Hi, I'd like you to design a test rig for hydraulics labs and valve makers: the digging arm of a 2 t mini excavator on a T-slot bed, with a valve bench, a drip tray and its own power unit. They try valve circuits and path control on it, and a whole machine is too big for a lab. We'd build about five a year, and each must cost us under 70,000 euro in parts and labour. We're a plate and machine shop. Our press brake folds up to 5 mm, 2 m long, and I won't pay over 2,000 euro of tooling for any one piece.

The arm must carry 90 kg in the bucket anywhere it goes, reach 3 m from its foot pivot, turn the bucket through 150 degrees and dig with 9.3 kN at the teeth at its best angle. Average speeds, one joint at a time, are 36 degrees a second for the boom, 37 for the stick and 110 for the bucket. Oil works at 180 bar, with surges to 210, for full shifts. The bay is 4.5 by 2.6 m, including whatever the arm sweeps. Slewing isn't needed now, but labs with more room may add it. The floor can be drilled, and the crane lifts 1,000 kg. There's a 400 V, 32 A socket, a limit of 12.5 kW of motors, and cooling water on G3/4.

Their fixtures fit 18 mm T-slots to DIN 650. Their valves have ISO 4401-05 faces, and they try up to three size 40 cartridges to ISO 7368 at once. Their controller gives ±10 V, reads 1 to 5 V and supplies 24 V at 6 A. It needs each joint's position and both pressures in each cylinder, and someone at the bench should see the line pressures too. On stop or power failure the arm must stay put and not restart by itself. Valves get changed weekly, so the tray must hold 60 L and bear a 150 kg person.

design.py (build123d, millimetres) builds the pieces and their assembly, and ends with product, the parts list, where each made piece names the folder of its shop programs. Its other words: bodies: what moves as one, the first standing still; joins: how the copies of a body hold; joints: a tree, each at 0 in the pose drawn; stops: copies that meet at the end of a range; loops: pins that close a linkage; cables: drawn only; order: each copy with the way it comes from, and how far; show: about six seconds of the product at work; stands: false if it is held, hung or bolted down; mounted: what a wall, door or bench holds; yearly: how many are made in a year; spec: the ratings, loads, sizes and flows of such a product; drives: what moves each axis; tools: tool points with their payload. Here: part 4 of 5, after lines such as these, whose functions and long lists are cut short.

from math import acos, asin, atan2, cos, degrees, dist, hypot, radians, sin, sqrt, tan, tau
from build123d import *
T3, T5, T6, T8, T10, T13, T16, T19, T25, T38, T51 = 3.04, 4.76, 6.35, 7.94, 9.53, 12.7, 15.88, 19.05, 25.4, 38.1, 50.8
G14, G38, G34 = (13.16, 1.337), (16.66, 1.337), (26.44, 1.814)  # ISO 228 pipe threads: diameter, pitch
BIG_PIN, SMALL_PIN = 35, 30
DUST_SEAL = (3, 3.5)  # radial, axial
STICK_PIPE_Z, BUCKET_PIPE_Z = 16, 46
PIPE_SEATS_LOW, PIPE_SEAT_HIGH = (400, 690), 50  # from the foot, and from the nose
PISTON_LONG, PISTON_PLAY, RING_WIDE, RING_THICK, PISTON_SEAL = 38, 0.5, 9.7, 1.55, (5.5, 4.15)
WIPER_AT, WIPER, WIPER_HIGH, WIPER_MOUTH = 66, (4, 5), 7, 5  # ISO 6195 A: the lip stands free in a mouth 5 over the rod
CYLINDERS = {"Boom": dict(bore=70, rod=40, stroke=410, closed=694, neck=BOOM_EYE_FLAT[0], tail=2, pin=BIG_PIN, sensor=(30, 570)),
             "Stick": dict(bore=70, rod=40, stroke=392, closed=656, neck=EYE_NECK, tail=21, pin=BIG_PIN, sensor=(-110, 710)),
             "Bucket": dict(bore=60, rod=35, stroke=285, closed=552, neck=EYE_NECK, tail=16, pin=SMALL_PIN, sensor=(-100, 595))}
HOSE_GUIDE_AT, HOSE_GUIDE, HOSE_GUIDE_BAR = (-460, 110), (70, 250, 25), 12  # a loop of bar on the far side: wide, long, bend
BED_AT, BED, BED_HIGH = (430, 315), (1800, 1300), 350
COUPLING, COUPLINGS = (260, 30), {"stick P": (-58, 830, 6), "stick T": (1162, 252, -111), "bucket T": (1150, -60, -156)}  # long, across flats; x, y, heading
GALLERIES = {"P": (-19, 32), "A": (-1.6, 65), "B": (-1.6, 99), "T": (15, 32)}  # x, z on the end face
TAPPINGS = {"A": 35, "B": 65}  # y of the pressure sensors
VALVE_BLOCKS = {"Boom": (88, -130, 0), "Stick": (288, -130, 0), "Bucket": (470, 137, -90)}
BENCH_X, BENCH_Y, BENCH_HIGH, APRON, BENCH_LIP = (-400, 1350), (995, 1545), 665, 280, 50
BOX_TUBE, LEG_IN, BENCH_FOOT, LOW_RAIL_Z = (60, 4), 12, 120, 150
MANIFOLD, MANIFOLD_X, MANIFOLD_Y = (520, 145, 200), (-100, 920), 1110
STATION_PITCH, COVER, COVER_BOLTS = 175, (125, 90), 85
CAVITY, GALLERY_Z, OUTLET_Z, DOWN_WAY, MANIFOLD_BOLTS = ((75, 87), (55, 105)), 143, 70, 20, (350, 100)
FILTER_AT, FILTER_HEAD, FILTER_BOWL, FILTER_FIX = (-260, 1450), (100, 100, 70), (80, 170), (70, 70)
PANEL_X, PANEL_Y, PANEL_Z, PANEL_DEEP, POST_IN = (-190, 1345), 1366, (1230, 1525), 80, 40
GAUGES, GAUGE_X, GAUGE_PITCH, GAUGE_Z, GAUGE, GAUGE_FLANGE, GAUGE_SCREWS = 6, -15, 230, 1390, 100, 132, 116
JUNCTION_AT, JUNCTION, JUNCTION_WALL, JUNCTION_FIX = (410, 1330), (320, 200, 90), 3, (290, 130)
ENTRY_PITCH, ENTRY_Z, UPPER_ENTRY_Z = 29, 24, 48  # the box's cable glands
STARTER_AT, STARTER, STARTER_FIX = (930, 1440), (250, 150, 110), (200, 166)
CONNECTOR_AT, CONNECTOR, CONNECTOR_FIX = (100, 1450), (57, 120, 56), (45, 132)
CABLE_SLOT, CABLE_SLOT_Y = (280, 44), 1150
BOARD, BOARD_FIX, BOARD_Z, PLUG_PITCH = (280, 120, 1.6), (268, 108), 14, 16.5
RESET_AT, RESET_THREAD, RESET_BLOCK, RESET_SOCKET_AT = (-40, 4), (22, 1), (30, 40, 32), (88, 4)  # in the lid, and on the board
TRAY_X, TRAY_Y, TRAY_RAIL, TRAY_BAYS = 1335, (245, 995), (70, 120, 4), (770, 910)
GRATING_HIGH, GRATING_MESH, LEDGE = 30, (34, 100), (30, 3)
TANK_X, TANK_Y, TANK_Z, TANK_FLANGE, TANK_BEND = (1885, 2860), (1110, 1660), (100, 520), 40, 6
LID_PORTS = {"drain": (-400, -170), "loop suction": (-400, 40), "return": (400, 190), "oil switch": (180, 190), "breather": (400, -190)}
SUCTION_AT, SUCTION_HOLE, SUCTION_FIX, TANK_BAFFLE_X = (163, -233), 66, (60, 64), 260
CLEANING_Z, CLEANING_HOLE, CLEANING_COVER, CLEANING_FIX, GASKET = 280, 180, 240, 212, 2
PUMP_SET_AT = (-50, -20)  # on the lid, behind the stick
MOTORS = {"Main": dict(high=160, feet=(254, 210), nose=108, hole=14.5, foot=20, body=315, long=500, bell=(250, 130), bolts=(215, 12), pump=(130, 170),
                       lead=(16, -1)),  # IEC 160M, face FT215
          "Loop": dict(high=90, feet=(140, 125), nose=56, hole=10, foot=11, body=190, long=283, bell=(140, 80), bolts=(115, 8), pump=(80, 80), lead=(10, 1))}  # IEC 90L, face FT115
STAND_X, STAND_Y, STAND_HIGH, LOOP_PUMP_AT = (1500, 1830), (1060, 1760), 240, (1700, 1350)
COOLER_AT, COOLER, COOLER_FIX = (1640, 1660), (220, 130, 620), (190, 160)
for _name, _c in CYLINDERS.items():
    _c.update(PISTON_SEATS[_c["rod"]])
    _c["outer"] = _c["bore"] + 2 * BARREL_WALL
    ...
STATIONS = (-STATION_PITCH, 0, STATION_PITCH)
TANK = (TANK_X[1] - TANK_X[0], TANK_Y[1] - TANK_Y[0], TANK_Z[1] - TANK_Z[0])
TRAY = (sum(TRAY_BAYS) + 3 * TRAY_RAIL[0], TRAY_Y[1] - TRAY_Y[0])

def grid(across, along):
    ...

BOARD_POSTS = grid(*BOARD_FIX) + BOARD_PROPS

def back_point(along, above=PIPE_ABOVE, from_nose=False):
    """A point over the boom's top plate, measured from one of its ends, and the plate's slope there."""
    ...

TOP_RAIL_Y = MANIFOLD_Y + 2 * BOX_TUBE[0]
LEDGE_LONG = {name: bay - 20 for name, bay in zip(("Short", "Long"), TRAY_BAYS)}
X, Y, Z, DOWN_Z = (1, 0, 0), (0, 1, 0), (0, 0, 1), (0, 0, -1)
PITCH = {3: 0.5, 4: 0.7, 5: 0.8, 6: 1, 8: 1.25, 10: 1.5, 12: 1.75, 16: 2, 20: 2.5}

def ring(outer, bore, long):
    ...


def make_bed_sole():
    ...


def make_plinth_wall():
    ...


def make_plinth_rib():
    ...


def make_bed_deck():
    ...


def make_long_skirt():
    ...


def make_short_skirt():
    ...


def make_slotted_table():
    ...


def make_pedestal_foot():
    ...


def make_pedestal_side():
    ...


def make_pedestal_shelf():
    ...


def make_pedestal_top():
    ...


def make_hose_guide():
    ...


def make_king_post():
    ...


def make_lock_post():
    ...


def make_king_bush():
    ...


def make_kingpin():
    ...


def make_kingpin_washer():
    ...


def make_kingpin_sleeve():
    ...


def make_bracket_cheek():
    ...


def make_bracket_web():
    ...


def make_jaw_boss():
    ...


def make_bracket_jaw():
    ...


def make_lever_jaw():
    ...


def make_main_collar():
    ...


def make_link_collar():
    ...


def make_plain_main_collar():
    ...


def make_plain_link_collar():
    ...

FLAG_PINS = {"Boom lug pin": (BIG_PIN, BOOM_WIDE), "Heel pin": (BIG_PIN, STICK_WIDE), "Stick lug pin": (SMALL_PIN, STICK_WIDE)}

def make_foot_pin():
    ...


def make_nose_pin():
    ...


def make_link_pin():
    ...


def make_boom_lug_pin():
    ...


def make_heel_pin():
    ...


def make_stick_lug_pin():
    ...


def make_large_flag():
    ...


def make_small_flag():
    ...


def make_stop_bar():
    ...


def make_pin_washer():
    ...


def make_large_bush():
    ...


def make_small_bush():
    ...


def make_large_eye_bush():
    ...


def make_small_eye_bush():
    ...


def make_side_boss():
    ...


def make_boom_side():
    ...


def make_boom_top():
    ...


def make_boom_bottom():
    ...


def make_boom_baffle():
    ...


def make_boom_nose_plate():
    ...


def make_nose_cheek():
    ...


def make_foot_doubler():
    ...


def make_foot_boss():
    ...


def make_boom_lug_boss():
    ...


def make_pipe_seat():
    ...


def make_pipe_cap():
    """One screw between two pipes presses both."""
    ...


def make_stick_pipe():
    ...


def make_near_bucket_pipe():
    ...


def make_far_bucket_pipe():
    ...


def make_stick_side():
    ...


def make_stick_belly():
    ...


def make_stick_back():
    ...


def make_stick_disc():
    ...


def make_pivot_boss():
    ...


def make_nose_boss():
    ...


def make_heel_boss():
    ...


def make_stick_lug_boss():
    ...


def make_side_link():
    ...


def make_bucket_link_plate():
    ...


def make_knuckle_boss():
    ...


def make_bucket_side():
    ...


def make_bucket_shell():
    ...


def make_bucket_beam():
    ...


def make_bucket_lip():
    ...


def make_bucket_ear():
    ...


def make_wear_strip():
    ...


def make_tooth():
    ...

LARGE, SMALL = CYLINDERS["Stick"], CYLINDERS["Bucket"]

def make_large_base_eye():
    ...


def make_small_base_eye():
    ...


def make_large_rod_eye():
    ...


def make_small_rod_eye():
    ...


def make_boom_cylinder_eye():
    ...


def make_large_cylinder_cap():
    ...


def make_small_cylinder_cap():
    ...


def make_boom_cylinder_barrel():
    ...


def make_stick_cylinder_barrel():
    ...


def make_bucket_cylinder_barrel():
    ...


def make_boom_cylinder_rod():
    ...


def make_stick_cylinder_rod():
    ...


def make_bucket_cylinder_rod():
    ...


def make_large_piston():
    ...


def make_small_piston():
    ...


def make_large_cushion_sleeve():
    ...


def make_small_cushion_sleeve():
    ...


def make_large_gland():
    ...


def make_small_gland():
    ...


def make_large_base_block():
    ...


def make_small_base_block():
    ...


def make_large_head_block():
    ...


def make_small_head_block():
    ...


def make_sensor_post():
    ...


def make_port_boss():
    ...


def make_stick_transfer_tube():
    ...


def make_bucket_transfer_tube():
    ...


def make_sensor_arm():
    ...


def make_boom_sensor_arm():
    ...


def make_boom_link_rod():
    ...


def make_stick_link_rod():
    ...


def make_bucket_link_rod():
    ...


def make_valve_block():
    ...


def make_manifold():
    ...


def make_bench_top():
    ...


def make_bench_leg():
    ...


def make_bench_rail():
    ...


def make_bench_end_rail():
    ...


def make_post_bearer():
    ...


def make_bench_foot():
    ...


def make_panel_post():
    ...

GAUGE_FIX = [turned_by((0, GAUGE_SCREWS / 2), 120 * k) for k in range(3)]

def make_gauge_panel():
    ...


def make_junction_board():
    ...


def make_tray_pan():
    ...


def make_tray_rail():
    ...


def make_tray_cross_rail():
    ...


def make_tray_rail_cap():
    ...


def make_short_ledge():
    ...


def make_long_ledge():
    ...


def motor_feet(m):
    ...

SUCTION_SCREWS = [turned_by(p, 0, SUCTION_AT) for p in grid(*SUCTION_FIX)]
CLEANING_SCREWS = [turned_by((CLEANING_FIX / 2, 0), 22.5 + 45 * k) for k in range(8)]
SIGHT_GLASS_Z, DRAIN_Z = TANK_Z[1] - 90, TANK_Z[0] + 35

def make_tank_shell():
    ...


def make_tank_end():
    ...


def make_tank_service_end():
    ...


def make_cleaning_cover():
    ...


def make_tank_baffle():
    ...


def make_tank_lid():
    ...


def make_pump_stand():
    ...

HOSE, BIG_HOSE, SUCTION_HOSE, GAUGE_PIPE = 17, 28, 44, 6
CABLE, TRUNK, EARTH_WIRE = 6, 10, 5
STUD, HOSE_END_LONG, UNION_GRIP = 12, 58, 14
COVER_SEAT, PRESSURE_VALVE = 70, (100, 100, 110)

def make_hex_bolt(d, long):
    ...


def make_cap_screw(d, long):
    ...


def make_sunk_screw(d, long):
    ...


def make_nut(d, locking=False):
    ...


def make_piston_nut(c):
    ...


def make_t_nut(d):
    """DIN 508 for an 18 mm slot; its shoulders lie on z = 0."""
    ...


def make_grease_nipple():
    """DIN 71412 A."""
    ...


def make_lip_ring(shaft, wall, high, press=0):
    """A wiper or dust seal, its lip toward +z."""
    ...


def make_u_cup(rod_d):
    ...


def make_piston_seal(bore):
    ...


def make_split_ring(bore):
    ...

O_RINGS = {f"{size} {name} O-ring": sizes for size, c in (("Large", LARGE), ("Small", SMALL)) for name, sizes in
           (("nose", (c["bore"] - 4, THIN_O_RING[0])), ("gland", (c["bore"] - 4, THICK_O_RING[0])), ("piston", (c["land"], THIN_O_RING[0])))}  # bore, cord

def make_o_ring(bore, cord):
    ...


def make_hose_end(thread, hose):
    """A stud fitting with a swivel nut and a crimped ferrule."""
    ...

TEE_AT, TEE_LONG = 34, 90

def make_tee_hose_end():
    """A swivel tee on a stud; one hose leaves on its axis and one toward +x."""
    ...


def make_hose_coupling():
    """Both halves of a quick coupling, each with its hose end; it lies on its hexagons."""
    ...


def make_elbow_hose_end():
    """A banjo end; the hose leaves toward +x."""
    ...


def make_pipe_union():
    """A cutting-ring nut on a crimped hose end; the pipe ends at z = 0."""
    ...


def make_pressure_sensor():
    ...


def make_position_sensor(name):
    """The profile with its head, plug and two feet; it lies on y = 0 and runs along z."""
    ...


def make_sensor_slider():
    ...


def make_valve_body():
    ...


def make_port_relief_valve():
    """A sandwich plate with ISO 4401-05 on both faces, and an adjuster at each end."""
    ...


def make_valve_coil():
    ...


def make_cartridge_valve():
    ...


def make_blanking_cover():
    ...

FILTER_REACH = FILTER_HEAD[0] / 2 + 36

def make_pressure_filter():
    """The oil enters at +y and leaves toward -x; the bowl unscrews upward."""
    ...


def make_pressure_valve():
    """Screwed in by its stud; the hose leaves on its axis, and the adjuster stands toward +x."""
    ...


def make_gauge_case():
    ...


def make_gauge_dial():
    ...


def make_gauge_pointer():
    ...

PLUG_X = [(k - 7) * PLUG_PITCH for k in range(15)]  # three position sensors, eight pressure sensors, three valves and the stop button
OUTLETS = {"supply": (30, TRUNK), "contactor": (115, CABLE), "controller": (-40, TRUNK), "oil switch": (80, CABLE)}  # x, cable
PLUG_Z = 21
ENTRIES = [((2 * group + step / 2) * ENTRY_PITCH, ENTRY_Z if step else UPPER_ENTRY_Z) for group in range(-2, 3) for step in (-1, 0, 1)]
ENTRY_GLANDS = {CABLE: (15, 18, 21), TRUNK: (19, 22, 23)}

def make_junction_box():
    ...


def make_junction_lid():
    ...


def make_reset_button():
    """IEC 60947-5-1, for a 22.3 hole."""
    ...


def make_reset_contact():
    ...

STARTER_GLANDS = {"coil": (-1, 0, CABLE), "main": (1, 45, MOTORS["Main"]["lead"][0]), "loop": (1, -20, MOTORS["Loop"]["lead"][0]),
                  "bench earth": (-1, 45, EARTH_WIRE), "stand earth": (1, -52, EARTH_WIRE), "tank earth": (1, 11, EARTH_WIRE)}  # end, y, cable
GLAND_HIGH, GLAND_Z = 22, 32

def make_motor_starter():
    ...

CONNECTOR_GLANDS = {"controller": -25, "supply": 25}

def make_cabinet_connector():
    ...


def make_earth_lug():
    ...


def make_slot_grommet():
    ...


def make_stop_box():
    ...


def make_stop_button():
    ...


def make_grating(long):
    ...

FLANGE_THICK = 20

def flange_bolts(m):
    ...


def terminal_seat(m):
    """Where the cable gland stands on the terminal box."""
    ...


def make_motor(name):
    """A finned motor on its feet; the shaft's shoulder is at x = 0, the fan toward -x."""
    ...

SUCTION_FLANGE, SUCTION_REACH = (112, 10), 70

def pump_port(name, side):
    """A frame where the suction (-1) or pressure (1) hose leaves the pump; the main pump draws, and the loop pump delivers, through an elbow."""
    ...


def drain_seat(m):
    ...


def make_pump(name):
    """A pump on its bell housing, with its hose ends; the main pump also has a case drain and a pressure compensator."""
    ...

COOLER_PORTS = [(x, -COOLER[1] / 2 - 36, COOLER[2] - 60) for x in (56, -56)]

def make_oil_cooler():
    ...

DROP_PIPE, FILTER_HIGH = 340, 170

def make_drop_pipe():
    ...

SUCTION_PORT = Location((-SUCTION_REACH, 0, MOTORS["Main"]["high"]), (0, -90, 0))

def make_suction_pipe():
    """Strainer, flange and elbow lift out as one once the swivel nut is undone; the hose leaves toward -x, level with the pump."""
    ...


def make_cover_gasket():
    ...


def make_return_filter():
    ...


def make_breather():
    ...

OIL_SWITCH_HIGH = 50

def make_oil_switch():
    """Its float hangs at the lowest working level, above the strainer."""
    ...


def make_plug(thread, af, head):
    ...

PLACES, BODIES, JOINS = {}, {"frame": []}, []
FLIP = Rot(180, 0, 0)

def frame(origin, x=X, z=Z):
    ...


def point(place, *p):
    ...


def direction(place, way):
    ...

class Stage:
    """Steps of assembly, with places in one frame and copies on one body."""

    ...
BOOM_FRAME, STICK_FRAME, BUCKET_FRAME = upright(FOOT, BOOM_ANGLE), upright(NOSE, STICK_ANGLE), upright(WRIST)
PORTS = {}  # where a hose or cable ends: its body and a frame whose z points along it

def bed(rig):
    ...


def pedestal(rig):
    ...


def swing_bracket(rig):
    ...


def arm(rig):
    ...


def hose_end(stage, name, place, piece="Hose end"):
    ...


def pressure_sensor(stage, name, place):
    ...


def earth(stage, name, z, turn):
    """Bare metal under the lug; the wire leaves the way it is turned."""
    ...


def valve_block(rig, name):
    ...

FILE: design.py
def bench(rig):
    s = Stage()
    half = BOX_TUBE[0] / 2
    xs, ys = ((a + LEG_IN + half, b - LEG_IN - half) for a, b in (BENCH_X, BENCH_Y))
    top = s.put("Bench top", frame((sum(BENCH_X) / 2, BENCH_Y[0], BENCH_HIGH), Y, X))
    legs = s.put("Bench leg", [Pos(x, y, T8) for x in xs for y in ys], DOWN_Z, 300, weld=top)
    for k, (x, y) in enumerate((x, y) for x in xs for y in ys):
        s.put("Bench foot", Pos(x, y) * Rot(0, 0, 180 * (k < 2)), DOWN_Z, weld=legs[k:k + 1])
    under = BENCH_HIGH - T5 - half
    for z, mates in ((under, top), (LOW_RAIL_Z, [])):
        for k, x in enumerate(xs):
            s.put("Bench end rail", frame((x, ys[0] + half, z), X, Y), (2 * k - 1, 0, 0), 100, weld=legs[2 * k:2 * k + 2] + mates)
    ends = [f"Bench end rail-{k}" for k in (1, 2)]
    rail = s.put("Bench rail", frame((xs[0] + half, TOP_RAIL_Y, under), Y, X), (0, -1, 0), 100, weld=ends + top)
    s.put("Post bearer", frame((PANEL_X[0] + POST_IN + half, TOP_RAIL_Y + half, under), X, Y), Y, 100, weld=rail + top)
    s.put("Bench rail", frame((xs[0] + half, ys[1], LOW_RAIL_Z), Y, X), X, 100, weld=legs[1::2])
    posts = s.put("Panel post", [Pos(x, PANEL_Y + T5 + half, BENCH_HIGH) for x in (PANEL_X[0] + POST_IN + half, PANEL_X[1] - half - 8)], weld=top)
    s.put("Gauge panel", frame((sum(PANEL_X) / 2, PANEL_Y, PANEL_Z[0]), Y, X), (-1, 0, 0), 100, weld=posts)
    for k in range(GAUGES):
        face = frame((GAUGE_X + k * GAUGE_PITCH, PANEL_Y, GAUGE_Z), X, (0, -1, 0))
        case, dial, pointer = s.unit([("Pressure gauge", face, None), ("Gauge dial", face * Pos(0, 0, 3), None),
                                      ("Gauge pointer", face * Pos(0, 0, 5.5), None)], travel=80)
        JOINS.extend([[case, dial, "crimp"], [pointer, dial, "press"]])  # the pointer turns with the pressure
        s.put("Gauge screw", [face * Pos(*at, 2) for at in GAUGE_FIX], travel=15)
        PORTS[f"gauge {k}"] = "frame", face * Pos(0, 0, -66) * FLIP
    long, deep, high = MANIFOLD
    for name, x in zip(("supply", "return"), MANIFOLD_X):
        m = Stage(place=Pos(x, MANIFOLD_Y, BENCH_HIGH))
        m.put("Manifold", Pos())
        for k, at in enumerate(STATIONS):
            m.put("Supply check valve" if name == "supply" else "Return cover", Pos(at, 0, high), travel=120)
            m.put("Cover screw", [Pos(at + u, v, high + COVER_SEAT) for u, v in grid(COVER_BOLTS, COVER_BOLTS)], travel=130)
            hose_end(m, f"{name} {k}", frame((at, -deep / 2, OUTLET_Z), X, (0, -1, 0)))
            PORTS[f"{name} test {k}"] = "frame", m.place * Pos(at, 0, high + COVER[1] + 26)
        inlet = frame((-long / 2, 0, GALLERY_Z), Y, (-1, 0, 0))
        if name == "supply":
            hose_end(m, "supply inlet", inlet, "Large hose end")
        else:
            m.put("Tee hose end", inlet, travel=20)
            PORTS["return inlet"] = "frame", m.place * inlet * Pos(0, 0, TEE_LONG)
            PORTS["return branch"] = "frame", m.place * inlet * frame((HOSE_END_LONG, 0, TEE_AT), Y, X)
        valve = frame((long / 2, 0, GALLERY_Z), Z, X)
        m.put("Pressure relief valve" if name == "supply" else "Back pressure valve", valve, travel=25)
        PORTS[f"{name} outlet"] = "frame", m.place * valve * Pos(0, 0, 54 + PRESSURE_VALVE[2])
        pressure_sensor(m, f"{name} pressure", frame((STATION_PITCH / 2, deep / 2, GALLERY_Z), X, Y))
        s.add(f"{name} manifold", m, Z, 60)
        s.put("Manifold bolt, thread lock", [m.place * Pos(*at, -T5) * FLIP for at in grid(*MANIFOLD_BOLTS)], travel=320)
    head = Pos(*FILTER_AT, BENCH_HIGH)
    s.put("Pressure filter", head)
    s.put("Filter bolt, thread lock", [head * Pos(*at, -T5) * FLIP for at in grid(*FILTER_FIX)], travel=100)
    for end, (x, y) in (("in", (0, 1)), ("out", (-1, 0))):
        PORTS[f"filter {end}"] = "frame", head * frame((x * FILTER_REACH, y * FILTER_REACH, FILTER_HEAD[2] / 2), Z, (x, y, 0))
    s.spring_in("Slot grommet", Pos(JUNCTION_AT[0], CABLE_SLOT_Y, BENCH_HIGH))
    earth(s, "bench", BENCH_HIGH, 0)
    box = Pos(*JUNCTION_AT, BENCH_HIGH)
    s.put("Junction box", box)
    s.put("Box screw, nylon patch", [box * Pos(*at, 3) for at in grid(*JUNCTION_FIX)], travel=100)
    s.put("Junction board", box * Pos(0, 0, BOARD_Z), travel=90)
    s.put("Board screw", [box * Pos(*at, BOARD_Z + BOARD[2]) for at in BOARD_POSTS], travel=90)
    lid = Stage(place=box * Pos(0, 0, JUNCTION[2] - 4))
    lid.put("Junction box lid", Pos())
    lid.put("Reset button", Pos(*RESET_AT, 4), travel=20)
    lid.put("Reset contact", Pos(*RESET_AT), DOWN_Z, 20)
    s.add("lid with reset button", lid, Z, 40)
    PORTS["reset"] = "frame", lid.place * frame((RESET_AT[0] + RESET_BLOCK[0] / 2, RESET_AT[1], 8 - RESET_BLOCK[2]), Y, X)
    PORTS["reset socket"] = "frame", box * Pos(*RESET_SOCKET_AT, BOARD_Z + BOARD[2] + 10)
    s.put("Lid screw", [box * Pos(*at, JUNCTION[2]) for at in grid(JUNCTION[0] - 16, JUNCTION[1] - 16)], travel=20)
    starter, connector = Pos(*STARTER_AT, BENCH_HIGH), Pos(*CONNECTOR_AT, BENCH_HIGH)
    for piece, place, fix in (("Motor starter", starter, STARTER_FIX), ("Cabinet connector", connector, CONNECTOR_FIX)):
        s.put(piece, place)
        s.put("Box screw, nylon patch", [place * Pos(*at, 3) for at in grid(*fix)], travel=130)
    for name, (end, y, _) in STARTER_GLANDS.items():
        PORTS[f"starter {name}"] = "frame", starter * frame((end * (STARTER[0] / 2 + GLAND_HIGH), y, GLAND_Z), Y, (end, 0, 0))
    for name, y in CONNECTOR_GLANDS.items():
        PORTS[f"cabinet {name}"] = "frame", connector * frame((CONNECTOR[0] / 2 + GLAND_HIGH, y, GLAND_Z), Y, X)
    rig.add("bench", s, Y, 200)


def tray(rig):
    wide, high, _ = TRAY_RAIL
    s = Stage(place=Pos(TRAY_X, TRAY_Y[0]))
    level = T3 + high / 2
    pan = s.put("Tray pan", Pos(TRAY[0] / 2, TRAY[1] / 2))
    ys, xs = (wide / 2, TRAY[1] - wide / 2), (wide / 2, 1.5 * wide + TRAY_BAYS[0], TRAY[0] - wide / 2)
    rails = s.put("Tray rail", [frame((T3, y, level), Y, X) for y in ys], Y, weld=pan)
    for y, rail in zip(ys, rails):
        s.put("Tray rail cap", [frame((T3, y, level), Y, (-1, 0, 0)), frame((TRAY[0] - T3, y, level), Y, X)], weld=[rail])
    s.put("Tray cross rail", [frame((x, wide, level), (-1, 0, 0), Y) for x in xs], Y, 140, weld=pan + rails)
    seat_z = T3 + high - GRATING_HIGH - 8
    for k, (name, long) in enumerate(LEDGE_LONG.items()):  # the gratings' bearing bars run from one long rail to the other
        middle = xs[k] + (wide + TRAY_BAYS[k]) / 2
        ledges = [s.put(f"{name} ledge", frame((middle + way * long / 2, y + way * wide / 2, seat_z), (0, way, 0), (-way, 0, 0)), (0, -1, 0), weld=[rail])[0]
                  for way, y, rail in zip((1, -1), ys, rails)]
        s.put(f"{name} grating", Pos(middle, TRAY[1] / 2, seat_z), rests=ledges)
    rig.add("tray", s, X, 100)


def pump_set(stage, name, place):
    m, aside = MOTORS[name], Stage(place=stage.place * place)
    aside.put(f"{name} motor", Pos())
    aside.put(f"{name} pump", Pos(), X)
    for _, y, z in flange_bolts(m):
        aside.thread_in(f"{name} bell housing screw", frame((FLANGE_THICK, y, z), Y, X), [(0, 0, 38), (y, 0, 0)])
    stage.add(f"{name.lower()} pump set", aside, Z, 60)
    for x, y in motor_feet(m):
        if name == "Loop":  # the stand is too thin to tap
            stage.put("Loop motor bolt", place * Pos(x, y, -T5) * FLIP, travel=40)
        stage.thread_in("Stand lock nut" if name == "Loop" else "Main motor bolt, thread lock", place * Pos(x, y, m["foot"]),
                        [(0, 0, 15 if name == "Loop" else 36), (0, y, 0)])
    PORTS[f"{name.lower()} motor"] = "frame", stage.place * place * terminal_seat(m) * Pos(0, 0, GLAND_HIGH)
    for end, side in (("in", -1), ("out", 1)):
        PORTS[f"{name.lower()} pump {end}"] = "frame", stage.place * place * pump_port(name, side)


def power_unit(rig):
    s = Stage(place=Pos(sum(TANK_X) / 2, sum(TANK_Y) / 2))
    shell = s.put("Tank shell", frame((0, 0, TANK_Z[0]), Y, X))
    s.put("Tank baffle", frame((TANK_BAFFLE_X, 0, TANK_Z[0] + T5), Y, X), Y, 430, weld=shell)
    service = frame((TANK[0] / 2, 0, 0), Y, X)
    ends = s.put("Tank end", frame((-TANK[0] / 2, 0, 0), (0, -1, 0), (-1, 0, 0)), weld=shell) + s.put("Tank service end", service, weld=shell)
    s.put("Tank lid", Pos(0, 0, TANK_Z[1]), weld=shell + ends)
    opening = service * Pos(0, CLEANING_Z, T6)
    s.put("Cover gasket", opening, travel=20)
    s.put("Cleaning cover", opening * Pos(0, 0, GASKET), travel=20)
    s.put("Cleaning cover screw, thread lock", [opening * Pos(*at, GASKET + T6) for at in CLEANING_SCREWS], travel=25)
    lid = Pos(0, 0, TANK_Z[1] + T13)
    s.put("Suction pipe", lid * Pos(*SUCTION_AT), travel=DROP_PIPE + 40)
    s.put("Suction flange screw, thread lock", [lid * Pos(*at, SUCTION_FLANGE[1]) for at in SUCTION_SCREWS], travel=220)
    PORTS["tank suction"] = "frame", s.place * lid * Pos(*SUCTION_AT) * SUCTION_PORT
    earth(s, "tank", TANK_Z[1] + T13, 180)
    s.put("Oil sight glass", service * Pos(0, SIGHT_GLASS_Z, T6), travel=20)
    s.put("Drain plug", service * Pos(0, DRAIN_Z, T6), travel=20)
    for name, at in LID_PORTS.items():
        piece, high = {"return": ("Return filter", FILTER_HIGH), "breather": ("Breather", 0),
                       "oil switch": ("Oil switch", OIL_SWITCH_HIGH)}.get(name, ("Drop pipe", HOSE_END_LONG))
        s.put(piece, Pos(*at, TANK_Z[1] + T13), travel=DROP_PIPE + 10)
        PORTS[f"tank {name}"] = "frame", s.place * Pos(*at, TANK_Z[1] + T13 + high)
    main = lid * Pos(*PUMP_SET_AT) * Rot(0, 0, 180)
    pump_set(s, "Main", main)
    PORTS["main pump drain"] = "frame", s.place * main * drain_seat(MOTORS["Main"]) * Pos(0, 0, 36)
    rig.add("tank", s, Y, 100)
    s = Stage()
    s.put("Pump stand", frame((STAND_X[0], sum(STAND_Y) / 2, 0), X, (0, -1, 0)))
    pump_set(s, "Loop", Pos(*LOOP_PUMP_AT, STAND_HIGH) * Rot(0, 0, 90))
    cooler = Pos(*COOLER_AT, STAND_HIGH)
    s.put("Oil cooler", cooler)
    s.put("Cooler bolt", [cooler * Pos(*at, -T5) * FLIP for at in grid(*COOLER_FIX)], travel=40)
    s.put("Stand lock nut", [cooler * Pos(*at, 6) for at in grid(*COOLER_FIX)], travel=25)
    earth(s, "stand", STAND_HIGH, 180)
    for end, at in zip(("in", "out"), COOLER_PORTS):
        PORTS[f"cooler {end}"] = "frame", cooler * frame(at, X, (0, -1, 0))
    rig.add("cooling loop", s, Y, 100)


def couplings(rig):
    for name, (x, y, heading) in COUPLINGS.items():
        place = Pos(x, y, BED_HIGH + COUPLING[1] / 2) * Rot(0, 0, heading) * frame((0, 0, 0), Y, X)
        rig.put("Hose coupling", place, Y, rests=["Slotted table-1"])
        for end, turn in (("in", FLIP), ("out", Location())):
            PORTS[f"{name} coupling {end}"] = "frame", place * turn * Pos(0, 0, COUPLING[0] / 2)


RIG = Stage()
bed(RIG)
pedestal(RIG)
swing_bracket(RIG)
arm(RIG)
for _name in VALVE_BLOCKS:
    valve_block(RIG, _name)
bench(RIG)
tray(RIG)
power_unit(RIG)
couplings(RIG)


# ================================================================ Hoses and cables

CABLES, RUBBER, PAINTED, GREEN = [], "#2b2624 rubber", "#e0b000 rubber", "#6fa020 plastic"
ON_BED = BED_HIGH + HOSE / 2 + 2
for _k, _x in enumerate(PLUG_X):
    PORTS[f"socket {_k}"] = "frame", frame((JUNCTION_AT[0] + _x, JUNCTION_AT[1] - BOARD[1] / 2, BENCH_HIGH + PLUG_Z), X, (0, -1, 0))
for _name, (_x, _) in OUTLETS.items():
    PORTS[f"{_name} socket"] = "frame", frame((JUNCTION_AT[0] + _x, JUNCTION_AT[1] + BOARD[1] / 2, BENCH_HIGH + PLUG_Z), X, Y)


def on(body, *points):
    return [(body, p) for p in points]


def line(d, finish, start, end, *stops):
    """From port to port; a stop is a point on the frame, or a body with a point and, where the line is guided, its heading."""
    ends = [[PORTS[name][0], point(PORTS[name][1], 0, 0, 0), direction(PORTS[name][1], (0, 0, way))] for name, way in ((start, 1), (end, -1))]
    row = [ends[0], *[[stop[0], *map(list, stop[1:])] if isinstance(stop[0], str) else ["frame", list(stop)] for stop in stops], ends[1]]
    for before, here, after in zip(row, row[1:], row[2:]):
        if len(here) == 3:
            continue
        way = (Vector(here[1]) - Vector(before[1])).normalized() + (Vector(after[1]) - Vector(here[1])).normalized()
        if here[1][2] < BED_HIGH + 60 and here[1][2] <= min(before[1][2], after[1][2]) + 30:  # it lies level here
            way = Vector(way.X, way.Y, 0)
        here.append([round(v, 3) for v in way.normalized()])
    CABLES.append({"d": d, "finish": finish, "through": row})


def on_back(along, y, above=42):
    return "boom", point(BOOM_FRAME, *back_point(along, above)[0], -y)


def up_the_pedestal(lane, y):
    """The bundle lies along the far side of the pedestal, rises behind it through the guide and crosses the kingpin."""
    return [(-80, 245 + 20 * lane, 390), (-370, 235 + 20 * lane, 520), (HOSE_GUIDE_AT[0], 190 + 20 * lane, 815), (-330, y + 50, 1090)]


def through_gland(x, z, cable, side):
    """Along a gland's axis toward +y: in at the box's front wall, or out at its back wall."""
    ends = (JUNCTION[1] / 2 - JUNCTION_WALL - 1, JUNCTION[1] / 2 + ENTRY_GLANDS[cable][2] + 3)
    return [("frame", (JUNCTION_AT[0] + x, JUNCTION_AT[1] + side * y, BENCH_HIGH + z), Y) for y in ends[::side]]


def into_box(k):
    """Through the gland and by an S-bend to the socket. The sheath ends behind the locknut, and the cores go on to a screw plug"""
    stops = through_gland(*ENTRIES[k], CABLE, -1)
    start = Vector(stops[-1][1])
    bend = Edge.make_tangent_arc(start, Y, (start + PORTS[f"socket {k}"][1].position) / 2)
    return [*stops, ("frame", [round(v, 3) for v in bend @ 1], [round(v, 3) for v in bend % 1])]


def out_of_box(name):
    x, cable = OUTLETS[name]
    return through_gland(x, ENTRY_Z, cable, 1)


def to_socket(k):
    """From the bed under the bench's apron, up through the slot in its top, and through the box's gland."""
    x, z = JUNCTION_AT[0] + PLUG_X[k], BENCH_HIGH + ENTRIES[k][1]
    return [(x, 880, BED_HIGH + 8), (x, 1020, BED_HIGH + 12), (x, CABLE_SLOT_Y - 10, 500), ("frame", (x, CABLE_SLOT_Y, z - 50), Z), *into_box(k)]


# Working hoses are compact ones to ISO 11237 R19, 280 bar; DN10 bends to R65 and DN19 to R120. Drain and cooling loop are EN 854 2TE, R110.
# Power unit
line(SUCTION_HOSE, RUBBER, "tank suction", "main pump in")
line(BIG_HOSE, RUBBER, "main pump drain", "tank drain", (2108, 1332, 916), (2012, 1256, 934), (1944, 1198, 842))
line(BIG_HOSE, RUBBER, "main pump out", "filter in", (2060, 1680, 660), (1880, 1860, 420), (1500, 1900, 60), (500, 1900, 20), (-100, 1880, 250), (-250, 1760, 640))
line(BIG_HOSE, RUBBER, "filter out", "supply inlet", (-500, 1400, 714), (-576, 1270, 756), (-530, 1152, 794))
line(BIG_HOSE, RUBBER, "supply outlet", "return inlet")
line(BIG_HOSE, RUBBER, "return outlet", "tank return", (1480, 1180, 840), (1560, 1500, 950), (1800, 1800, 980), (2450, 1750, 950), (2724, 1598, 880))
line(BIG_HOSE, RUBBER, "tank loop suction", "loop pump in", (1852, 1440, 740), (1556, 1450, 670), (1446, 1466, 466))
line(BIG_HOSE, RUBBER, "loop pump out", "cooler in", (1742, 1368, 642), (1712, 1416, 758))
line(BIG_HOSE, RUBBER, "cooler out", "return branch", (1540, 1420, 830), (1380, 1340, 890), (1000, 1360, 890), (720, 1330, 830))
for _k in range(GAUGES):
    _name, _x = f"{('supply', 'return')[_k // 3]} test {_k % 3}", GAUGE_X + _k * GAUGE_PITCH
    _from = MANIFOLD_X[_k // 3] + STATIONS[_k % 3]
    line(GAUGE_PIPE, "stainless steel", _name, f"gauge {_k}", (_from, 1130, 1012), (_from, 1190, 1020), (_x, 1420, 1025), (_x, 1490, 1090), (_x, 1495, 1330),
         (_x, 1470, 1383))

# Pressure and return hoses over the bed
line(HOSE, RUBBER, "supply 0", "boom P", (-290, 740, 720), (-300, 520, 560), (-130, 420, 385), (80, 250, ON_BED + 4))
line(HOSE, RUBBER, "supply 1", "stick P coupling in", (-165, 860, 725), (-298, 772, 628), (-372, 770, 472), (-274, 802, 378))
line(HOSE, RUBBER, "stick P coupling out", "stick P", (238, 820, ON_BED), (474, 636, ON_BED), (602, 428, ON_BED), (558, 320, ON_BED + 4),
     (400, 254, ON_BED), (288, 162, ON_BED + 4))
line(HOSE, RUBBER, "supply 2", "bucket P", (110, 850, 690), (220, 720, 440), (482, 530, ON_BED + 34), (758, 400, ON_BED + 4), (806, 242, ON_BED))
line(HOSE, RUBBER, "return 0", "boom T", (720, 850, 690), (620, 720, 450), (380, 590, ON_BED + 20), (150, 440, ON_BED), (70, 200, ON_BED + 22))
line(HOSE, RUBBER, "return 1", "bucket T coupling in", (1020, 810, 720), (1200, 660, 690), (1340, 470, 590), (1440, 280, 480), (1420, 120, 410))
line(HOSE, RUBBER, "bucket T coupling out", "bucket T", (926, -120, ON_BED), (816, 24, ON_BED + 8))
line(HOSE, RUBBER, "return 2", "stick T coupling in", (1150, 860, 700), (1270, 750, 600), (1300, 660, 470), (1265, 520, 385))
line(HOSE, RUBBER, "stick T coupling out", "stick T", (1028, 36, ON_BED), (904, 52, ON_BED), (804, 190, ON_BED + 20), (640, 350, ON_BED + 22),
     (400, 330, ON_BED + 4), (305, 180, ON_BED + 22))

# Working lines; on the boom, hoses and leads are tied to the pipes with cable ties that aren't drawn
line(HOSE, PAINTED, "boom A", "boom cylinder 0", (60, 170, 412), *up_the_pedestal(0, -72), on_back(170, -72, 24), on_back(400, -74, 24),
     *on("boom", (385, -100, 1470), (482, -106, 1420), (508, -92, 1274)), ("boom barrel", (400, -62, 1170)))
line(HOSE, PAINTED, "boom B", "boom cylinder 1", (50, 230, 445), *up_the_pedestal(5, 72), on_back(170, 72, 24), on_back(380, 74, 24),
     *on("boom", (350, 140, 1450), (470, 215, 1385), (560, 215, 1250)),
     *on("boom barrel", (472, 190, 1142), (384, 130, 1188), (386, 116, 1326), (454, 98, 1372)))
line(HOSE, RUBBER, "stick A", "stick 0 in", (220, 220, 420), *up_the_pedestal(2, -STICK_PIPE_Z))
line(HOSE, RUBBER, "stick B", "stick 1 in", (220, 240, 450), *up_the_pedestal(3, STICK_PIPE_Z))
line(HOSE, RUBBER, "bucket A", "bucket 0 in", (724, 212, 412), (656, 340, 404), (250, 290, 400), *up_the_pedestal(1, -BUCKET_PIPE_Z))
line(HOSE, RUBBER, "bucket B", "bucket 1 in", (722, 216, 444), (658, 334, 434), (250, 335, 405), *up_the_pedestal(4, BUCKET_PIPE_Z))
for _k, _y in enumerate((-30, 30)):
    line(HOSE, RUBBER, f"stick {_k} out", f"stick cylinder {_k}", ("boom", (775, _y, 1925)))
line(HOSE, RUBBER, "bucket 0 out", "bucket cylinder 0", *on("stick", (1944, -242, 1486), (2002, -250, 1548), (1996, -178, 1642)),
     ("bucket barrel", (1986, -52, 1626)))
line(HOSE, RUBBER, "bucket 1 out", "bucket cylinder 1", *on("boom", (1922, 188, 1820), (1882, 192, 1912), (1822, 124, 1922), (1834, 44, 1828)),
     ("stick", (1926, 24, 1694)))

# Supply leads
_LEVEL = BENCH_HIGH + GLAND_Z
line(MOTORS["Main"]["lead"][0], RUBBER, "starter main", "main motor", (1330, 1490, _LEVEL), (1420, 1560, 600), (1440, 1660, 340), (1500, 1790, 70),
     (1800, 1795, 10), (2250, 1795, 10), (2455, 1775, 400), (2464, 1700, 790), (2464, 1560, 875))
line(MOTORS["Loop"]["lead"][0], RUBBER, "starter loop", "loop motor", (1160, 1400, _LEVEL - 8), (1260, 1320, _LEVEL - 14), (1380, 1285, 665), (1470, 1265, 510),
     (1560, 1265, 442))
line(CABLE, RUBBER, "contactor socket", "starter coil", *out_of_box("contactor"), (560, 1490, _LEVEL - 14), (640, 1470, _LEVEL - 10),
     (720, 1444, _LEVEL - 2))
line(TRUNK, RUBBER, "controller socket", "cabinet controller", *out_of_box("controller"), (335, 1496, _LEVEL - 12),
     (275, 1475, _LEVEL - 10), (210, 1432, _LEVEL - 2))
line(TRUNK, RUBBER, "supply socket", "cabinet supply", *out_of_box("supply"), (395, 1518, _LEVEL - 12), (300, 1520, _LEVEL - 12),
     (220, 1485, _LEVEL - 4))
line(CABLE, RUBBER, "oil switch socket", "tank oil switch", *out_of_box("oil switch"), (520, 1560, _LEVEL - 12), (700, 1700, 480),
     (1300, 1820, 20), (2250, 1815, 10), (2540, 1790, 380), (2552, 1690, 640), (2552, 1600, 650))
line(4, RUBBER, "reset", "reset socket", (440, 1320, 722), (485, 1330, 725))
line(EARTH_WIRE, GREEN, "starter bench earth", "bench earth")
line(EARTH_WIRE, GREEN, "starter stand earth", "stand earth", (1160, 1365, _LEVEL - 8), (1255, 1298, _LEVEL - 14), (1378, 1262, 668), (1450, 1200, 480),
     (1490, 1125, 280))
line(EARTH_WIRE, GREEN, "starter tank earth", "tank earth", (1330, 1460, _LEVEL), (1440, 1570, 660), (1510, 1770, 630), (1780, 1775, 620), (1812, 1625, 555))

# Leads to the junction box
_DOWN_THE_BOOM = lambda y, lane: [*[on_back(along, y) for along in (*PIPE_SEATS_LOW[::-1], 170)], *up_the_pedestal(lane, y)[::-1], (200, 480 + 10 * lane, BED_HIGH + 30)]
line(CABLE, RUBBER, "boom position", "socket 0", ("boom barrel", (205, 60, 830)), (170, 180, 740), (150, 260, 600), (180, 420, 420), (270, 700, BED_HIGH + 30),
     *to_socket(0))
line(CABLE, RUBBER, "stick position", "socket 1", ("stick barrel", (760, -2, 1955)), on_back(960, -4, 48), *_DOWN_THE_BOOM(-4, 6), *to_socket(1))
line(CABLE, PAINTED, "bucket position", "socket 2", ("bucket barrel", (1985, 40, 1680)), ("stick", (1900, 120, 1600)),
     *on("boom", (1740, 140, 1610), (1600, 90, 1660), (1289, 78, 1736), (1070, 85, 1788), (860, 90, 1830), (620, 60, 1815)),
     *_DOWN_THE_BOOM(4, 7), *to_socket(2))
line(CABLE, RUBBER, "stop", "socket 14", (-455, 120, 830), (-440, 330, 700), (-300, 470, 380), (200, 600, BED_HIGH + 30), *to_socket(14))
for _k, (_name, (_x, _y, _turn)) in enumerate(VALVE_BLOCKS.items()):
    _block = Pos(_x, _y, BED_HIGH) * Rot(0, 0, _turn)
    for _n, (_port, _along) in enumerate(TAPPINGS.items()):
        _level = GALLERIES[_port][1]
        _way = ([point(_block, 131, _along + 24, _level + 3), (_x + 128, 10 + 8 * _n, 480), (_x + 110 - 8 * _n, 400, 405)] if _name == "Boom" else
                [point(_block, 165, _along + 20, _level - 6), (640, -50 + 8 * _n, 395), (850 - 8 * _n, 150, 400), (740 - 8 * _n, 500, 400)])
        line(CABLE, RUBBER, f"{_name.lower()} pressure {_port}", f"socket {3 + 3 * _k + _n}", *_way, *to_socket(3 + 3 * _k + _n))
    _over = [(8, -45, 298), (15, 120, 280)] if _name == "Boom" else [(0, -45, 305), (-40, 120, 290)]  # the boom's lead passes the swing bracket
    line(CABLE, RUBBER, f"{_name.lower()} valve", f"socket {5 + 3 * _k}", *[point(_block, *p) for p in _over], (_x + 120, 450, 420), *to_socket(5 + 3 * _k))
for _k, _name, _x in ((12, "supply", MANIFOLD_X[0]), (13, "return", MANIFOLD_X[1])):
    _side, _socket = (1 if _k == 12 else -1), JUNCTION_AT[0] + PLUG_X[_k]
    line(CABLE, RUBBER, f"{_name} pressure", f"socket {_k}", (_x + STATION_PITCH / 2 + 40 * _side, 1275, 820), (JUNCTION_AT[0] - 200 * _side, 1215, 760),
         (_socket - 45 * _side, 1130, 725), *into_box(_k))


def copies(piece, part):
    return [place * part for place in PLACES[piece]]


if __name__ == "__main__":
    assembly = Compound(children=[
        *copies("Bed sole", make_bed_sole()),  # Bed sole
        *copies("Plinth wall", make_plinth_wall()),  # Plinth wall
        *copies("Plinth rib", make_plinth_rib()),  # Plinth rib
        *copies("Bed deck", make_bed_deck()),  # Bed deck
        *copies("Short skirt", make_short_skirt()),  # Short skirt
        *copies("Long skirt", make_long_skirt()),  # Long skirt
        *copies("Slotted table", make_slotted_table()),  # Slotted table
        *copies("Table screw", make_cap_screw(16, 80)),  # Table screw
        *copies("Pedestal T-nut", make_t_nut(16)),  # Pedestal T-nut
        *copies("Pedestal foot", make_pedestal_foot()),  # Pedestal foot
        *copies("Pedestal side", make_pedestal_side()),  # Pedestal side
        *copies("Pedestal shelf", make_pedestal_shelf()),  # Pedestal shelf
        *copies("Pedestal top", make_pedestal_top()),  # Pedestal top
        *copies("King post", make_king_post()),  # King post
        *copies("Lock post", make_lock_post()),  # Lock post
        *copies("Hose guide", make_hose_guide()),  # Hose guide
        *copies("King bush", make_king_bush()),  # King bush
        *copies("Pedestal washer", ring(30, 17, 3)),  # Pedestal washer
        *copies("Pedestal bolt", make_hex_bolt(16, 50)),  # Pedestal bolt
        *copies("Emergency stop box", make_stop_box()),  # Emergency stop box
        *copies("Emergency stop button", make_stop_button()),  # Emergency stop button
        *copies("Stop box screw", make_cap_screw(4, 10)),  # Stop box screw
        *copies("Bracket web", make_bracket_web()),  # Bracket web
        *copies("Bracket cheek", make_bracket_cheek()),  # Bracket cheek
        *copies("Bracket jaw", make_bracket_jaw()),  # Bracket jaw
        *copies("Jaw boss", make_jaw_boss()),  # Jaw boss
        *copies("Lever jaw", make_lever_jaw()),  # Lever jaw
        *copies("Kingpin sleeve", make_kingpin_sleeve()),  # Kingpin sleeve
        *copies("Bracket collar", make_main_collar()),  # Bracket collar
        *copies("Plain bracket collar", make_plain_main_collar()),  # Plain bracket collar
        *copies("Kingpin", make_kingpin()),  # Kingpin
        *copies("Kingpin washer", make_kingpin_washer()),  # Kingpin washer
        *copies("Kingpin screw, thread lock", make_hex_bolt(16, 30)),  # Kingpin screw, thread lock
        *copies("Swing lock bolt", make_hex_bolt(20, 55)),  # Swing lock bolt
        *copies("Boom side", make_boom_side()),  # Boom side
        *copies("Boom top", make_boom_top()),  # Boom top
        *copies("Boom bottom", make_boom_bottom()),  # Boom bottom
        *copies("Boom baffle", make_boom_baffle()),  # Boom baffle
        *copies("Boom nose plate", make_boom_nose_plate()),  # Boom nose plate
        *copies("Foot doubler", make_foot_doubler()),  # Foot doubler
        *copies("Nose cheek", make_nose_cheek()),  # Nose cheek
        *copies("Boom lug boss", make_boom_lug_boss()),  # Boom lug boss
        *copies("Foot boss", make_foot_boss()),  # Foot boss
        *copies("Main collar", make_main_collar()),  # Main collar
        *copies("Plain main collar", make_plain_main_collar()),  # Plain main collar
        *copies("Stop bar", make_stop_bar()),  # Stop bar
        *copies("Side boss", make_side_boss()),  # Side boss
        *copies("Pipe seat", make_pipe_seat()),  # Pipe seat
        *copies("Large bush", make_large_bush()),  # Large bush
        *copies("Large eye bush", make_large_eye_bush()),  # Large eye bush
        *copies("Large dust seal", make_lip_ring(BIG_PIN, *DUST_SEAL, press=0.3)),  # Large dust seal
        *copies("Side boss screw", make_hex_bolt(12, 12)),  # Side boss screw
        *copies("Near bucket pipe", make_near_bucket_pipe()),  # Near bucket pipe
        *copies("Far bucket pipe", make_far_bucket_pipe()),  # Far bucket pipe
        *copies("Stick pipe", make_stick_pipe()),  # Stick pipe
        *copies("Pipe cap", make_pipe_cap()),  # Pipe cap
        *copies("Pipe cap screw", make_cap_screw(6, 25)),  # Pipe cap screw
        *copies("Pipe union", make_pipe_union()),  # Pipe union
        *copies("Foot pin", make_foot_pin()),  # Foot pin
        *copies("Grease nipple", make_grease_nipple()),  # Grease nipple
        *copies("Long cross bolt", make_hex_bolt(8, 70)),  # Long cross bolt
        *copies("Cross bolt lock nut", make_nut(8, True)),  # Cross bolt lock nut
        *copies("Boom cylinder barrel", make_boom_cylinder_barrel()),  # Boom cylinder barrel
        *copies("Large cylinder cap", make_large_cylinder_cap()),  # Large cylinder cap
        *copies("Boom cylinder eye", make_boom_cylinder_eye()),  # Boom cylinder eye
        *copies("Sensor post", make_sensor_post()),  # Sensor post
        *copies("Port boss", make_port_boss()),  # Port boss
        *copies("Hose burst valve", make_elbow_hose_end()),  # Hose burst valve
        *copies("Elbow hose end", make_elbow_hose_end()),  # Elbow hose end
        *copies("Large gland", make_large_gland()),  # Large gland
        *copies("Large rod guide ring", make_split_ring(LARGE["rod"] + 0.04)),  # Large rod guide ring
        *copies("Large rod seal", make_u_cup(LARGE["rod"])),  # Large rod seal
        *copies("Large rod wiper", make_lip_ring(LARGE["rod"], WIPER[0], WIPER_HIGH)),  # Large rod wiper
        *copies("Large nose O-ring", make_o_ring(*O_RINGS["Large nose O-ring"])),  # Large nose O-ring
        *copies("Large gland O-ring", make_o_ring(*O_RINGS["Large gland O-ring"])),  # Large gland O-ring
        *copies("Large cushion sleeve", make_large_cushion_sleeve()),  # Large cushion sleeve
        *copies("Large piston", make_large_piston()),  # Large piston
        *copies("Large wear ring", make_split_ring(LARGE["bore"] - 2 * RING_THICK)),  # Large wear ring
        *copies("Large piston seal", make_piston_seal(LARGE["bore"])),  # Large piston seal
        *copies("Large piston O-ring", make_o_ring(*O_RINGS["Large piston O-ring"])),  # Large piston O-ring
        *copies("Large piston nut", make_piston_nut(LARGE)),  # Large piston nut
        *copies("Large rod eye", make_large_rod_eye()),  # Large rod eye
        *copies("Boom sensor arm", make_boom_sensor_arm()),  # Boom sensor arm
        *copies("Boom cylinder rod", make_boom_cylinder_rod()),  # Boom cylinder rod
        *copies("Boom position sensor", make_position_sensor("Boom")),  # Boom position sensor
        *copies("Boom sensor slider", make_sensor_slider()),  # Boom sensor slider
        *copies("Boom link rod", make_boom_link_rod()),  # Boom link rod

        *copies("Link rod nut", make_nut(6)),  # Link rod nut
        *copies("Sensor screw", make_cap_screw(5, 12)),  # Sensor screw
        *copies("Boom lug pin", make_boom_lug_pin()),  # Boom lug pin
        *copies("Large flag", make_large_flag()),  # Large flag
        *copies("Pin washer", make_pin_washer()),  # Pin washer
        *copies("Pin end screw, thread lock", make_hex_bolt(12, 25)),  # Pin end screw, thread lock
        *copies("Stick side", make_stick_side()),  # Stick side
        *copies("Stick belly", make_stick_belly()),  # Stick belly
        *copies("Stick back", make_stick_back()),  # Stick back
        *copies("Stick disc", make_stick_disc()),  # Stick disc
        *copies("Heel boss", make_heel_boss()),  # Heel boss
        *copies("Stick lug boss", make_stick_lug_boss()),  # Stick lug boss
        *copies("Pivot boss", make_pivot_boss()),  # Pivot boss
        *copies("Nose boss", make_nose_boss()),  # Nose boss
        *copies("Small bush", make_small_bush()),  # Small bush
        *copies("Small eye bush", make_small_eye_bush()),  # Small eye bush
        *copies("Small dust seal", make_lip_ring(SMALL_PIN, *DUST_SEAL, press=0.3)),  # Small dust seal
        *copies("Nose pin", make_nose_pin()),  # Nose pin
        *copies("Stick cylinder barrel", make_stick_cylinder_barrel()),  # Stick cylinder barrel
        *copies("Large base eye", make_large_base_eye()),  # Large base eye
        *copies("Large base block", make_large_base_block()),  # Large base block
        *copies("Stick transfer tube", make_stick_transfer_tube()),  # Stick transfer tube
        *copies("Large head block", make_large_head_block()),  # Large head block
        *copies("Hose end", make_hose_end(G38, HOSE)),  # Hose end
        *copies("Straight burst valve", make_hose_end(G38, HOSE)),  # Straight burst valve
        *copies("Sensor arm", make_sensor_arm()),  # Sensor arm
        *copies("Stick cylinder rod", make_stick_cylinder_rod()),  # Stick cylinder rod
        *copies("Stick position sensor", make_position_sensor("Stick")),  # Stick position sensor
        *copies("Stick sensor slider", make_sensor_slider()),  # Stick sensor slider
        *copies("Stick link rod", make_stick_link_rod()),  # Stick link rod
        *copies("Heel pin", make_heel_pin()),  # Heel pin
        *copies("Bucket cylinder barrel", make_bucket_cylinder_barrel()),  # Bucket cylinder barrel
        *copies("Small cylinder cap", make_small_cylinder_cap()),  # Small cylinder cap
        *copies("Small base eye", make_small_base_eye()),  # Small base eye
        *copies("Small base block", make_small_base_block()),  # Small base block
        *copies("Bucket transfer tube", make_bucket_transfer_tube()),  # Bucket transfer tube
        *copies("Small head block", make_small_head_block()),  # Small head block
        *copies("Small gland", make_small_gland()),  # Small gland
        *copies("Small rod guide ring", make_split_ring(SMALL["rod"] + 0.04)),  # Small rod guide ring
        *copies("Small rod seal", make_u_cup(SMALL["rod"])),  # Small rod seal
        *copies("Small rod wiper", make_lip_ring(SMALL["rod"], WIPER[0], WIPER_HIGH)),  # Small rod wiper
        *copies("Small nose O-ring", make_o_ring(*O_RINGS["Small nose O-ring"])),  # Small nose O-ring
        *copies("Small gland O-ring", make_o_ring(*O_RINGS["Small gland O-ring"])),  # Small gland O-ring
        *copies("Small cushion sleeve", make_small_cushion_sleeve()),  # Small cushion sleeve
        *copies("Small piston", make_small_piston()),  # Small piston
        *copies("Small wear ring", make_split_ring(SMALL["bore"] - 2 * RING_THICK)),  # Small wear ring
        *copies("Small piston seal", make_piston_seal(SMALL["bore"])),  # Small piston seal
        *copies("Small piston O-ring", make_o_ring(*O_RINGS["Small piston O-ring"])),  # Small piston O-ring
        *copies("Small piston nut", make_piston_nut(SMALL)),  # Small piston nut
        *copies("Small rod eye", make_small_rod_eye()),  # Small rod eye
        *copies("Bucket cylinder rod", make_bucket_cylinder_rod()),  # Bucket cylinder rod
        *copies("Bucket position sensor", make_position_sensor("Bucket")),  # Bucket position sensor
        *copies("Bucket sensor slider", make_sensor_slider()),  # Bucket sensor slider
        *copies("Bucket link rod", make_bucket_link_rod()),  # Bucket link rod
        *copies("Stick lug pin", make_stick_lug_pin()),  # Stick lug pin
        *copies("Small flag", make_small_flag()),  # Small flag
        *copies("Bucket link plate", make_bucket_link_plate()),  # Bucket link plate
        *copies("Knuckle boss", make_knuckle_boss()),  # Knuckle boss
        *copies("Bucket shell", make_bucket_shell()),  # Bucket shell
        *copies("Bucket lip", make_bucket_lip()),  # Bucket lip
        *copies("Bucket beam", make_bucket_beam()),  # Bucket beam
        *copies("Bucket side", make_bucket_side()),  # Bucket side
        *copies("Wear strip", make_wear_strip()),  # Wear strip
        *copies("Bucket ear", make_bucket_ear()),  # Bucket ear
        *copies("Ear collar", make_link_collar()),  # Ear collar
        *copies("Plain ear collar", make_plain_link_collar()),  # Plain ear collar
        *copies("Tooth", make_tooth()),  # Tooth
        *copies("Tooth screw", make_sunk_screw(12, 45)),  # Tooth screw
        *copies("Tooth lock nut", make_nut(12, True)),  # Tooth lock nut
        *copies("Ear pin", make_link_pin()),  # Ear pin
        *copies("Cross bolt", make_hex_bolt(8, 60)),  # Cross bolt
        *copies("Side link", make_side_link()),  # Side link
        *copies("Link collar", make_link_collar()),  # Link collar
        *copies("Plain link collar", make_plain_link_collar()),  # Plain link collar
        *copies("Link pin", make_link_pin()),  # Link pin
        *copies("Block T-nut", make_t_nut(12)),  # Block T-nut
        *copies("Valve block", make_valve_block()),  # Valve block
        *copies("Pressure sensor", make_pressure_sensor()),  # Pressure sensor
        *copies("Block plug", make_plug(G14, 19, 8)),  # Block plug
        *copies("Port relief valve", make_port_relief_valve()),  # Port relief valve
        *copies("Proportional valve", make_valve_body()),  # Proportional valve
        *copies("Valve coil", make_valve_coil()),  # Valve coil
        *copies("Valve screw", make_cap_screw(6, 90)),  # Valve screw
        *copies("Block screw", make_cap_screw(12, 140)),  # Block screw
        *copies("Grey proportional valve", make_valve_body()),  # Grey proportional valve
        *copies("Bench top", make_bench_top()),  # Bench top
        *copies("Bench leg", make_bench_leg()),  # Bench leg
        *copies("Bench foot", make_bench_foot()),  # Bench foot
        *copies("Bench end rail", make_bench_end_rail()),  # Bench end rail
        *copies("Bench rail", make_bench_rail()),  # Bench rail
        *copies("Post bearer", make_post_bearer()),  # Post bearer
        *copies("Panel post", make_panel_post()),  # Panel post
        *copies("Gauge panel", make_gauge_panel()),  # Gauge panel
        *copies("Pressure gauge", make_gauge_case()),  # Pressure gauge
        *copies("Gauge dial", make_gauge_dial()),  # Gauge dial
        *copies("Gauge pointer", make_gauge_pointer()),  # Gauge pointer
        *copies("Gauge screw", make_cap_screw(4, 8)),  # Gauge screw
        *copies("Manifold", make_manifold()),  # Manifold
        *copies("Supply check valve", make_cartridge_valve()),  # Supply check valve
        *copies("Cover screw", make_cap_screw(20, 100)),  # Cover screw
        *copies("Large hose end", make_hose_end(G34, BIG_HOSE)),  # Large hose end
        *copies("Pressure relief valve", make_pressure_valve()),  # Pressure relief valve
        *copies("Back pressure valve", make_pressure_valve()),  # Back pressure valve
        *copies("Manifold bolt, thread lock", make_hex_bolt(12, 20)),  # Manifold bolt, thread lock
        *copies("Return cover", make_blanking_cover()),  # Return cover
        *copies("Tee hose end", make_tee_hose_end()),  # Tee hose end
        *copies("Pressure filter", make_pressure_filter()),  # Pressure filter
        *copies("Filter bolt, thread lock", make_hex_bolt(12, 20)),  # Filter bolt, thread lock
        *copies("Slot grommet", make_slot_grommet()),  # Slot grommet
        *copies("Earth lug", make_earth_lug()),  # Earth lug
        *copies("Earth screw, thread lock", make_cap_screw(5, 8)),  # Earth screw, thread lock
        *copies("Junction box", make_junction_box()),  # Junction box
        *copies("Box screw, nylon patch", make_cap_screw(5, 10)),  # Box screw, nylon patch
        *copies("Junction board", make_junction_board()),  # Junction board
        *copies("Board screw", make_cap_screw(3, 8)),  # Board screw
        *copies("Junction box lid", make_junction_lid()),  # Junction box lid
        *copies("Reset button", make_reset_button()),  # Reset button
        *copies("Reset contact", make_reset_contact()),  # Reset contact
        *copies("Lid screw", make_cap_screw(4, 12)),  # Lid screw
        *copies("Motor starter", make_motor_starter()),  # Motor starter
        *copies("Cabinet connector", make_cabinet_connector()),  # Cabinet connector
        *copies("Tray pan", make_tray_pan()),  # Tray pan
        *copies("Tray rail", make_tray_rail()),  # Tray rail
        *copies("Tray rail cap", make_tray_rail_cap()),  # Tray rail cap
        *copies("Tray cross rail", make_tray_cross_rail()),  # Tray cross rail
        *copies("Short ledge", make_short_ledge()),  # Short ledge
        *copies("Long ledge", make_long_ledge()),  # Long ledge
        *copies("Short grating", make_grating(TRAY_BAYS[0] - 6)),  # Short grating
        *copies("Long grating", make_grating(TRAY_BAYS[1] - 6)),  # Long grating
        *copies("Tank shell", make_tank_shell()),  # Tank shell
        *copies("Tank baffle", make_tank_baffle()),  # Tank baffle
        *copies("Tank end", make_tank_end()),  # Tank end
        *copies("Tank service end", make_tank_service_end()),  # Tank service end
        *copies("Tank lid", make_tank_lid()),  # Tank lid
        *copies("Cover gasket", make_cover_gasket()),  # Cover gasket
        *copies("Cleaning cover", make_cleaning_cover()),  # Cleaning cover
        *copies("Cleaning cover screw, thread lock", make_cap_screw(6, 16)),  # Cleaning cover screw, thread lock
        *copies("Suction pipe", make_suction_pipe()),  # Suction pipe
        *copies("Suction flange screw, thread lock", make_cap_screw(8, 20)),  # Suction flange screw, thread lock
        *copies("Oil sight glass", make_plug(G34, 32, 10)),  # Oil sight glass
        *copies("Drain plug", make_plug(G34, 32, 14)),  # Drain plug
        *copies("Drop pipe", make_drop_pipe()),  # Drop pipe
        *copies("Return filter", make_return_filter()),  # Return filter
        *copies("Breather", make_breather()),  # Breather
        *copies("Oil switch", make_oil_switch()),  # Oil switch
        *copies("Main motor", make_motor("Main")),  # Main motor
        *copies("Main pump", make_pump("Main")),  # Main pump
        *copies("Main bell housing screw", make_cap_screw(12, 35)),  # Main bell housing screw
        *copies("Main motor bolt, thread lock", make_hex_bolt(12, 35)),  # Main motor bolt, thread lock
        *copies("Pump stand", make_pump_stand()),  # Pump stand
        *copies("Loop motor", make_motor("Loop")),  # Loop motor
        *copies("Loop pump", make_pump("Loop")),  # Loop pump
        *copies("Loop bell housing screw", make_cap_screw(8, 30)),  # Loop bell housing screw
        *copies("Loop motor bolt", make_hex_bolt(8, 30)),  # Loop motor bolt
        *copies("Stand lock nut", make_nut(8, True)),  # Stand lock nut
        *copies("Oil cooler", make_oil_cooler()),  # Oil cooler
        *copies("Cooler bolt", make_hex_bolt(8, 25)),  # Cooler bolt
        *copies("Hose coupling", make_hose_coupling()),  # Hose coupling
    ])


# ================================================================ The product

S235, S355, BRONZE = "mild steel S235", "structural steel S355", "phosphor bronze"
YELLOW, GREY, BLACK, BLUE = "#f2c200 paint", "#3d3d40 paint", "#211d1c paint", "#16307f paint"
PIECES = {}


def made(material, finish, *names):
    for name in names:
        PIECES[name] = {"folder": name.lower().replace(" ", "_"), "material": material, "finish": finish}


def thread(size, start, end, male=False):
    d, pitch = size if isinstance(size, tuple) else (size, PITCH[size])
    return {"male": male, "d": d, "pitch": pitch, "from": list(start), "to": list(end)}


def stud(size, long=STUD):
    return [thread(size, (0, 0, -long), (0, 0, 0), True)]


def bought(name, what, material, finish, grams, **more):
    PIECES[name] = {"bought": what, "material": material, "finish": finish, "grams": grams, **more}


made(S235, BLUE, "Bed sole", "Plinth wall", "Plinth rib", "Bed deck", "Short skirt", "Long skirt", "Bench top", "Bench leg", "Bench foot", "Bench end rail",
     "Bench rail", "Post bearer", "Panel post", "Gauge panel", "Tray pan", "Tray rail", "Tray rail cap", "Tray cross rail", "Short ledge", "Long ledge",
     "Tank shell", "Tank baffle", "Tank end", "Tank service end", "Cleaning cover", "Tank lid", "Pump stand")
made(S235, GREY, "Hose guide")
made(S355, GREY, "Pedestal foot", "Pedestal side", "Pedestal shelf", "Pedestal top", "King post", "Lock post", "Bracket web", "Bracket cheek", "Bracket jaw",
     "Lever jaw", "Jaw boss", "Kingpin sleeve", "Kingpin washer",
     "Bracket collar", "Plain bracket collar")
made(S355, YELLOW, "Boom side", "Boom baffle", "Boom nose plate", "Foot doubler", "Nose cheek", "Boom lug boss", "Foot boss", "Main collar",
     "Plain main collar", "Stop bar", "Side boss", "Pipe seat", "Pipe cap",
     "Boom top", "Boom bottom", "Stick side", "Stick belly", "Stick back", "Stick disc", "Heel boss", "Stick lug boss", "Pivot boss", "Nose boss", "Side link",
     "Link collar", "Plain link collar",
     "Bucket link plate", "Knuckle boss", "Large flag", "Small flag", "Pin washer", "Boom cylinder eye", "Sensor post", "Port boss", "Boom sensor arm",
     "Sensor arm",
     *[f"{size} {piece}" for size in ("Large", "Small") for piece in ("cylinder cap", "base eye", "rod eye", "base block", "head block")],
     *[f"{name} cylinder barrel" for name in CYLINDERS])
made(S235, YELLOW, "Stick pipe", "Near bucket pipe", "Far bucket pipe", "Stick transfer tube", "Bucket transfer tube")
made(S355, BLACK, "Bucket shell", "Bucket lip", "Bucket beam", "Bucket side", "Wear strip", "Bucket ear", "Ear collar", "Plain ear collar")
made("alloy steel 42CrMo4", "#5a4034 paint", "Tooth")
made("alloy steel 42CrMo4", YELLOW, "Nose pin", "Link pin", *FLAG_PINS)  # the ends are painted with their link
made("alloy steel 42CrMo4", GREY, "Foot pin")
made("alloy steel 42CrMo4", BLACK, "Ear pin")
made("hardened shaft steel", "steel", "Kingpin")
made("steel C45", "chrome", *[f"{name} cylinder rod" for name in CYLINDERS])
made("steel C45", "steel", "Large cushion sleeve", "Small cushion sleeve")
made("case-hardening steel 16MnCr5", "steel", "Large eye bush", "Small eye bush")
made("ductile iron", "cast iron", "Large piston", "Small piston")
made("ductile iron", YELLOW, "Large gland", "Small gland")
made(BRONZE, BRONZE, "King bush", "Large bush", "Small bush")
made("stainless steel 304", "stainless steel", *[f"{name} link rod" for name in CYLINDERS])
made("steel C45", "#7d7068 steel", "Valve block", "Manifold")
made("FR4", "green", "Junction board")
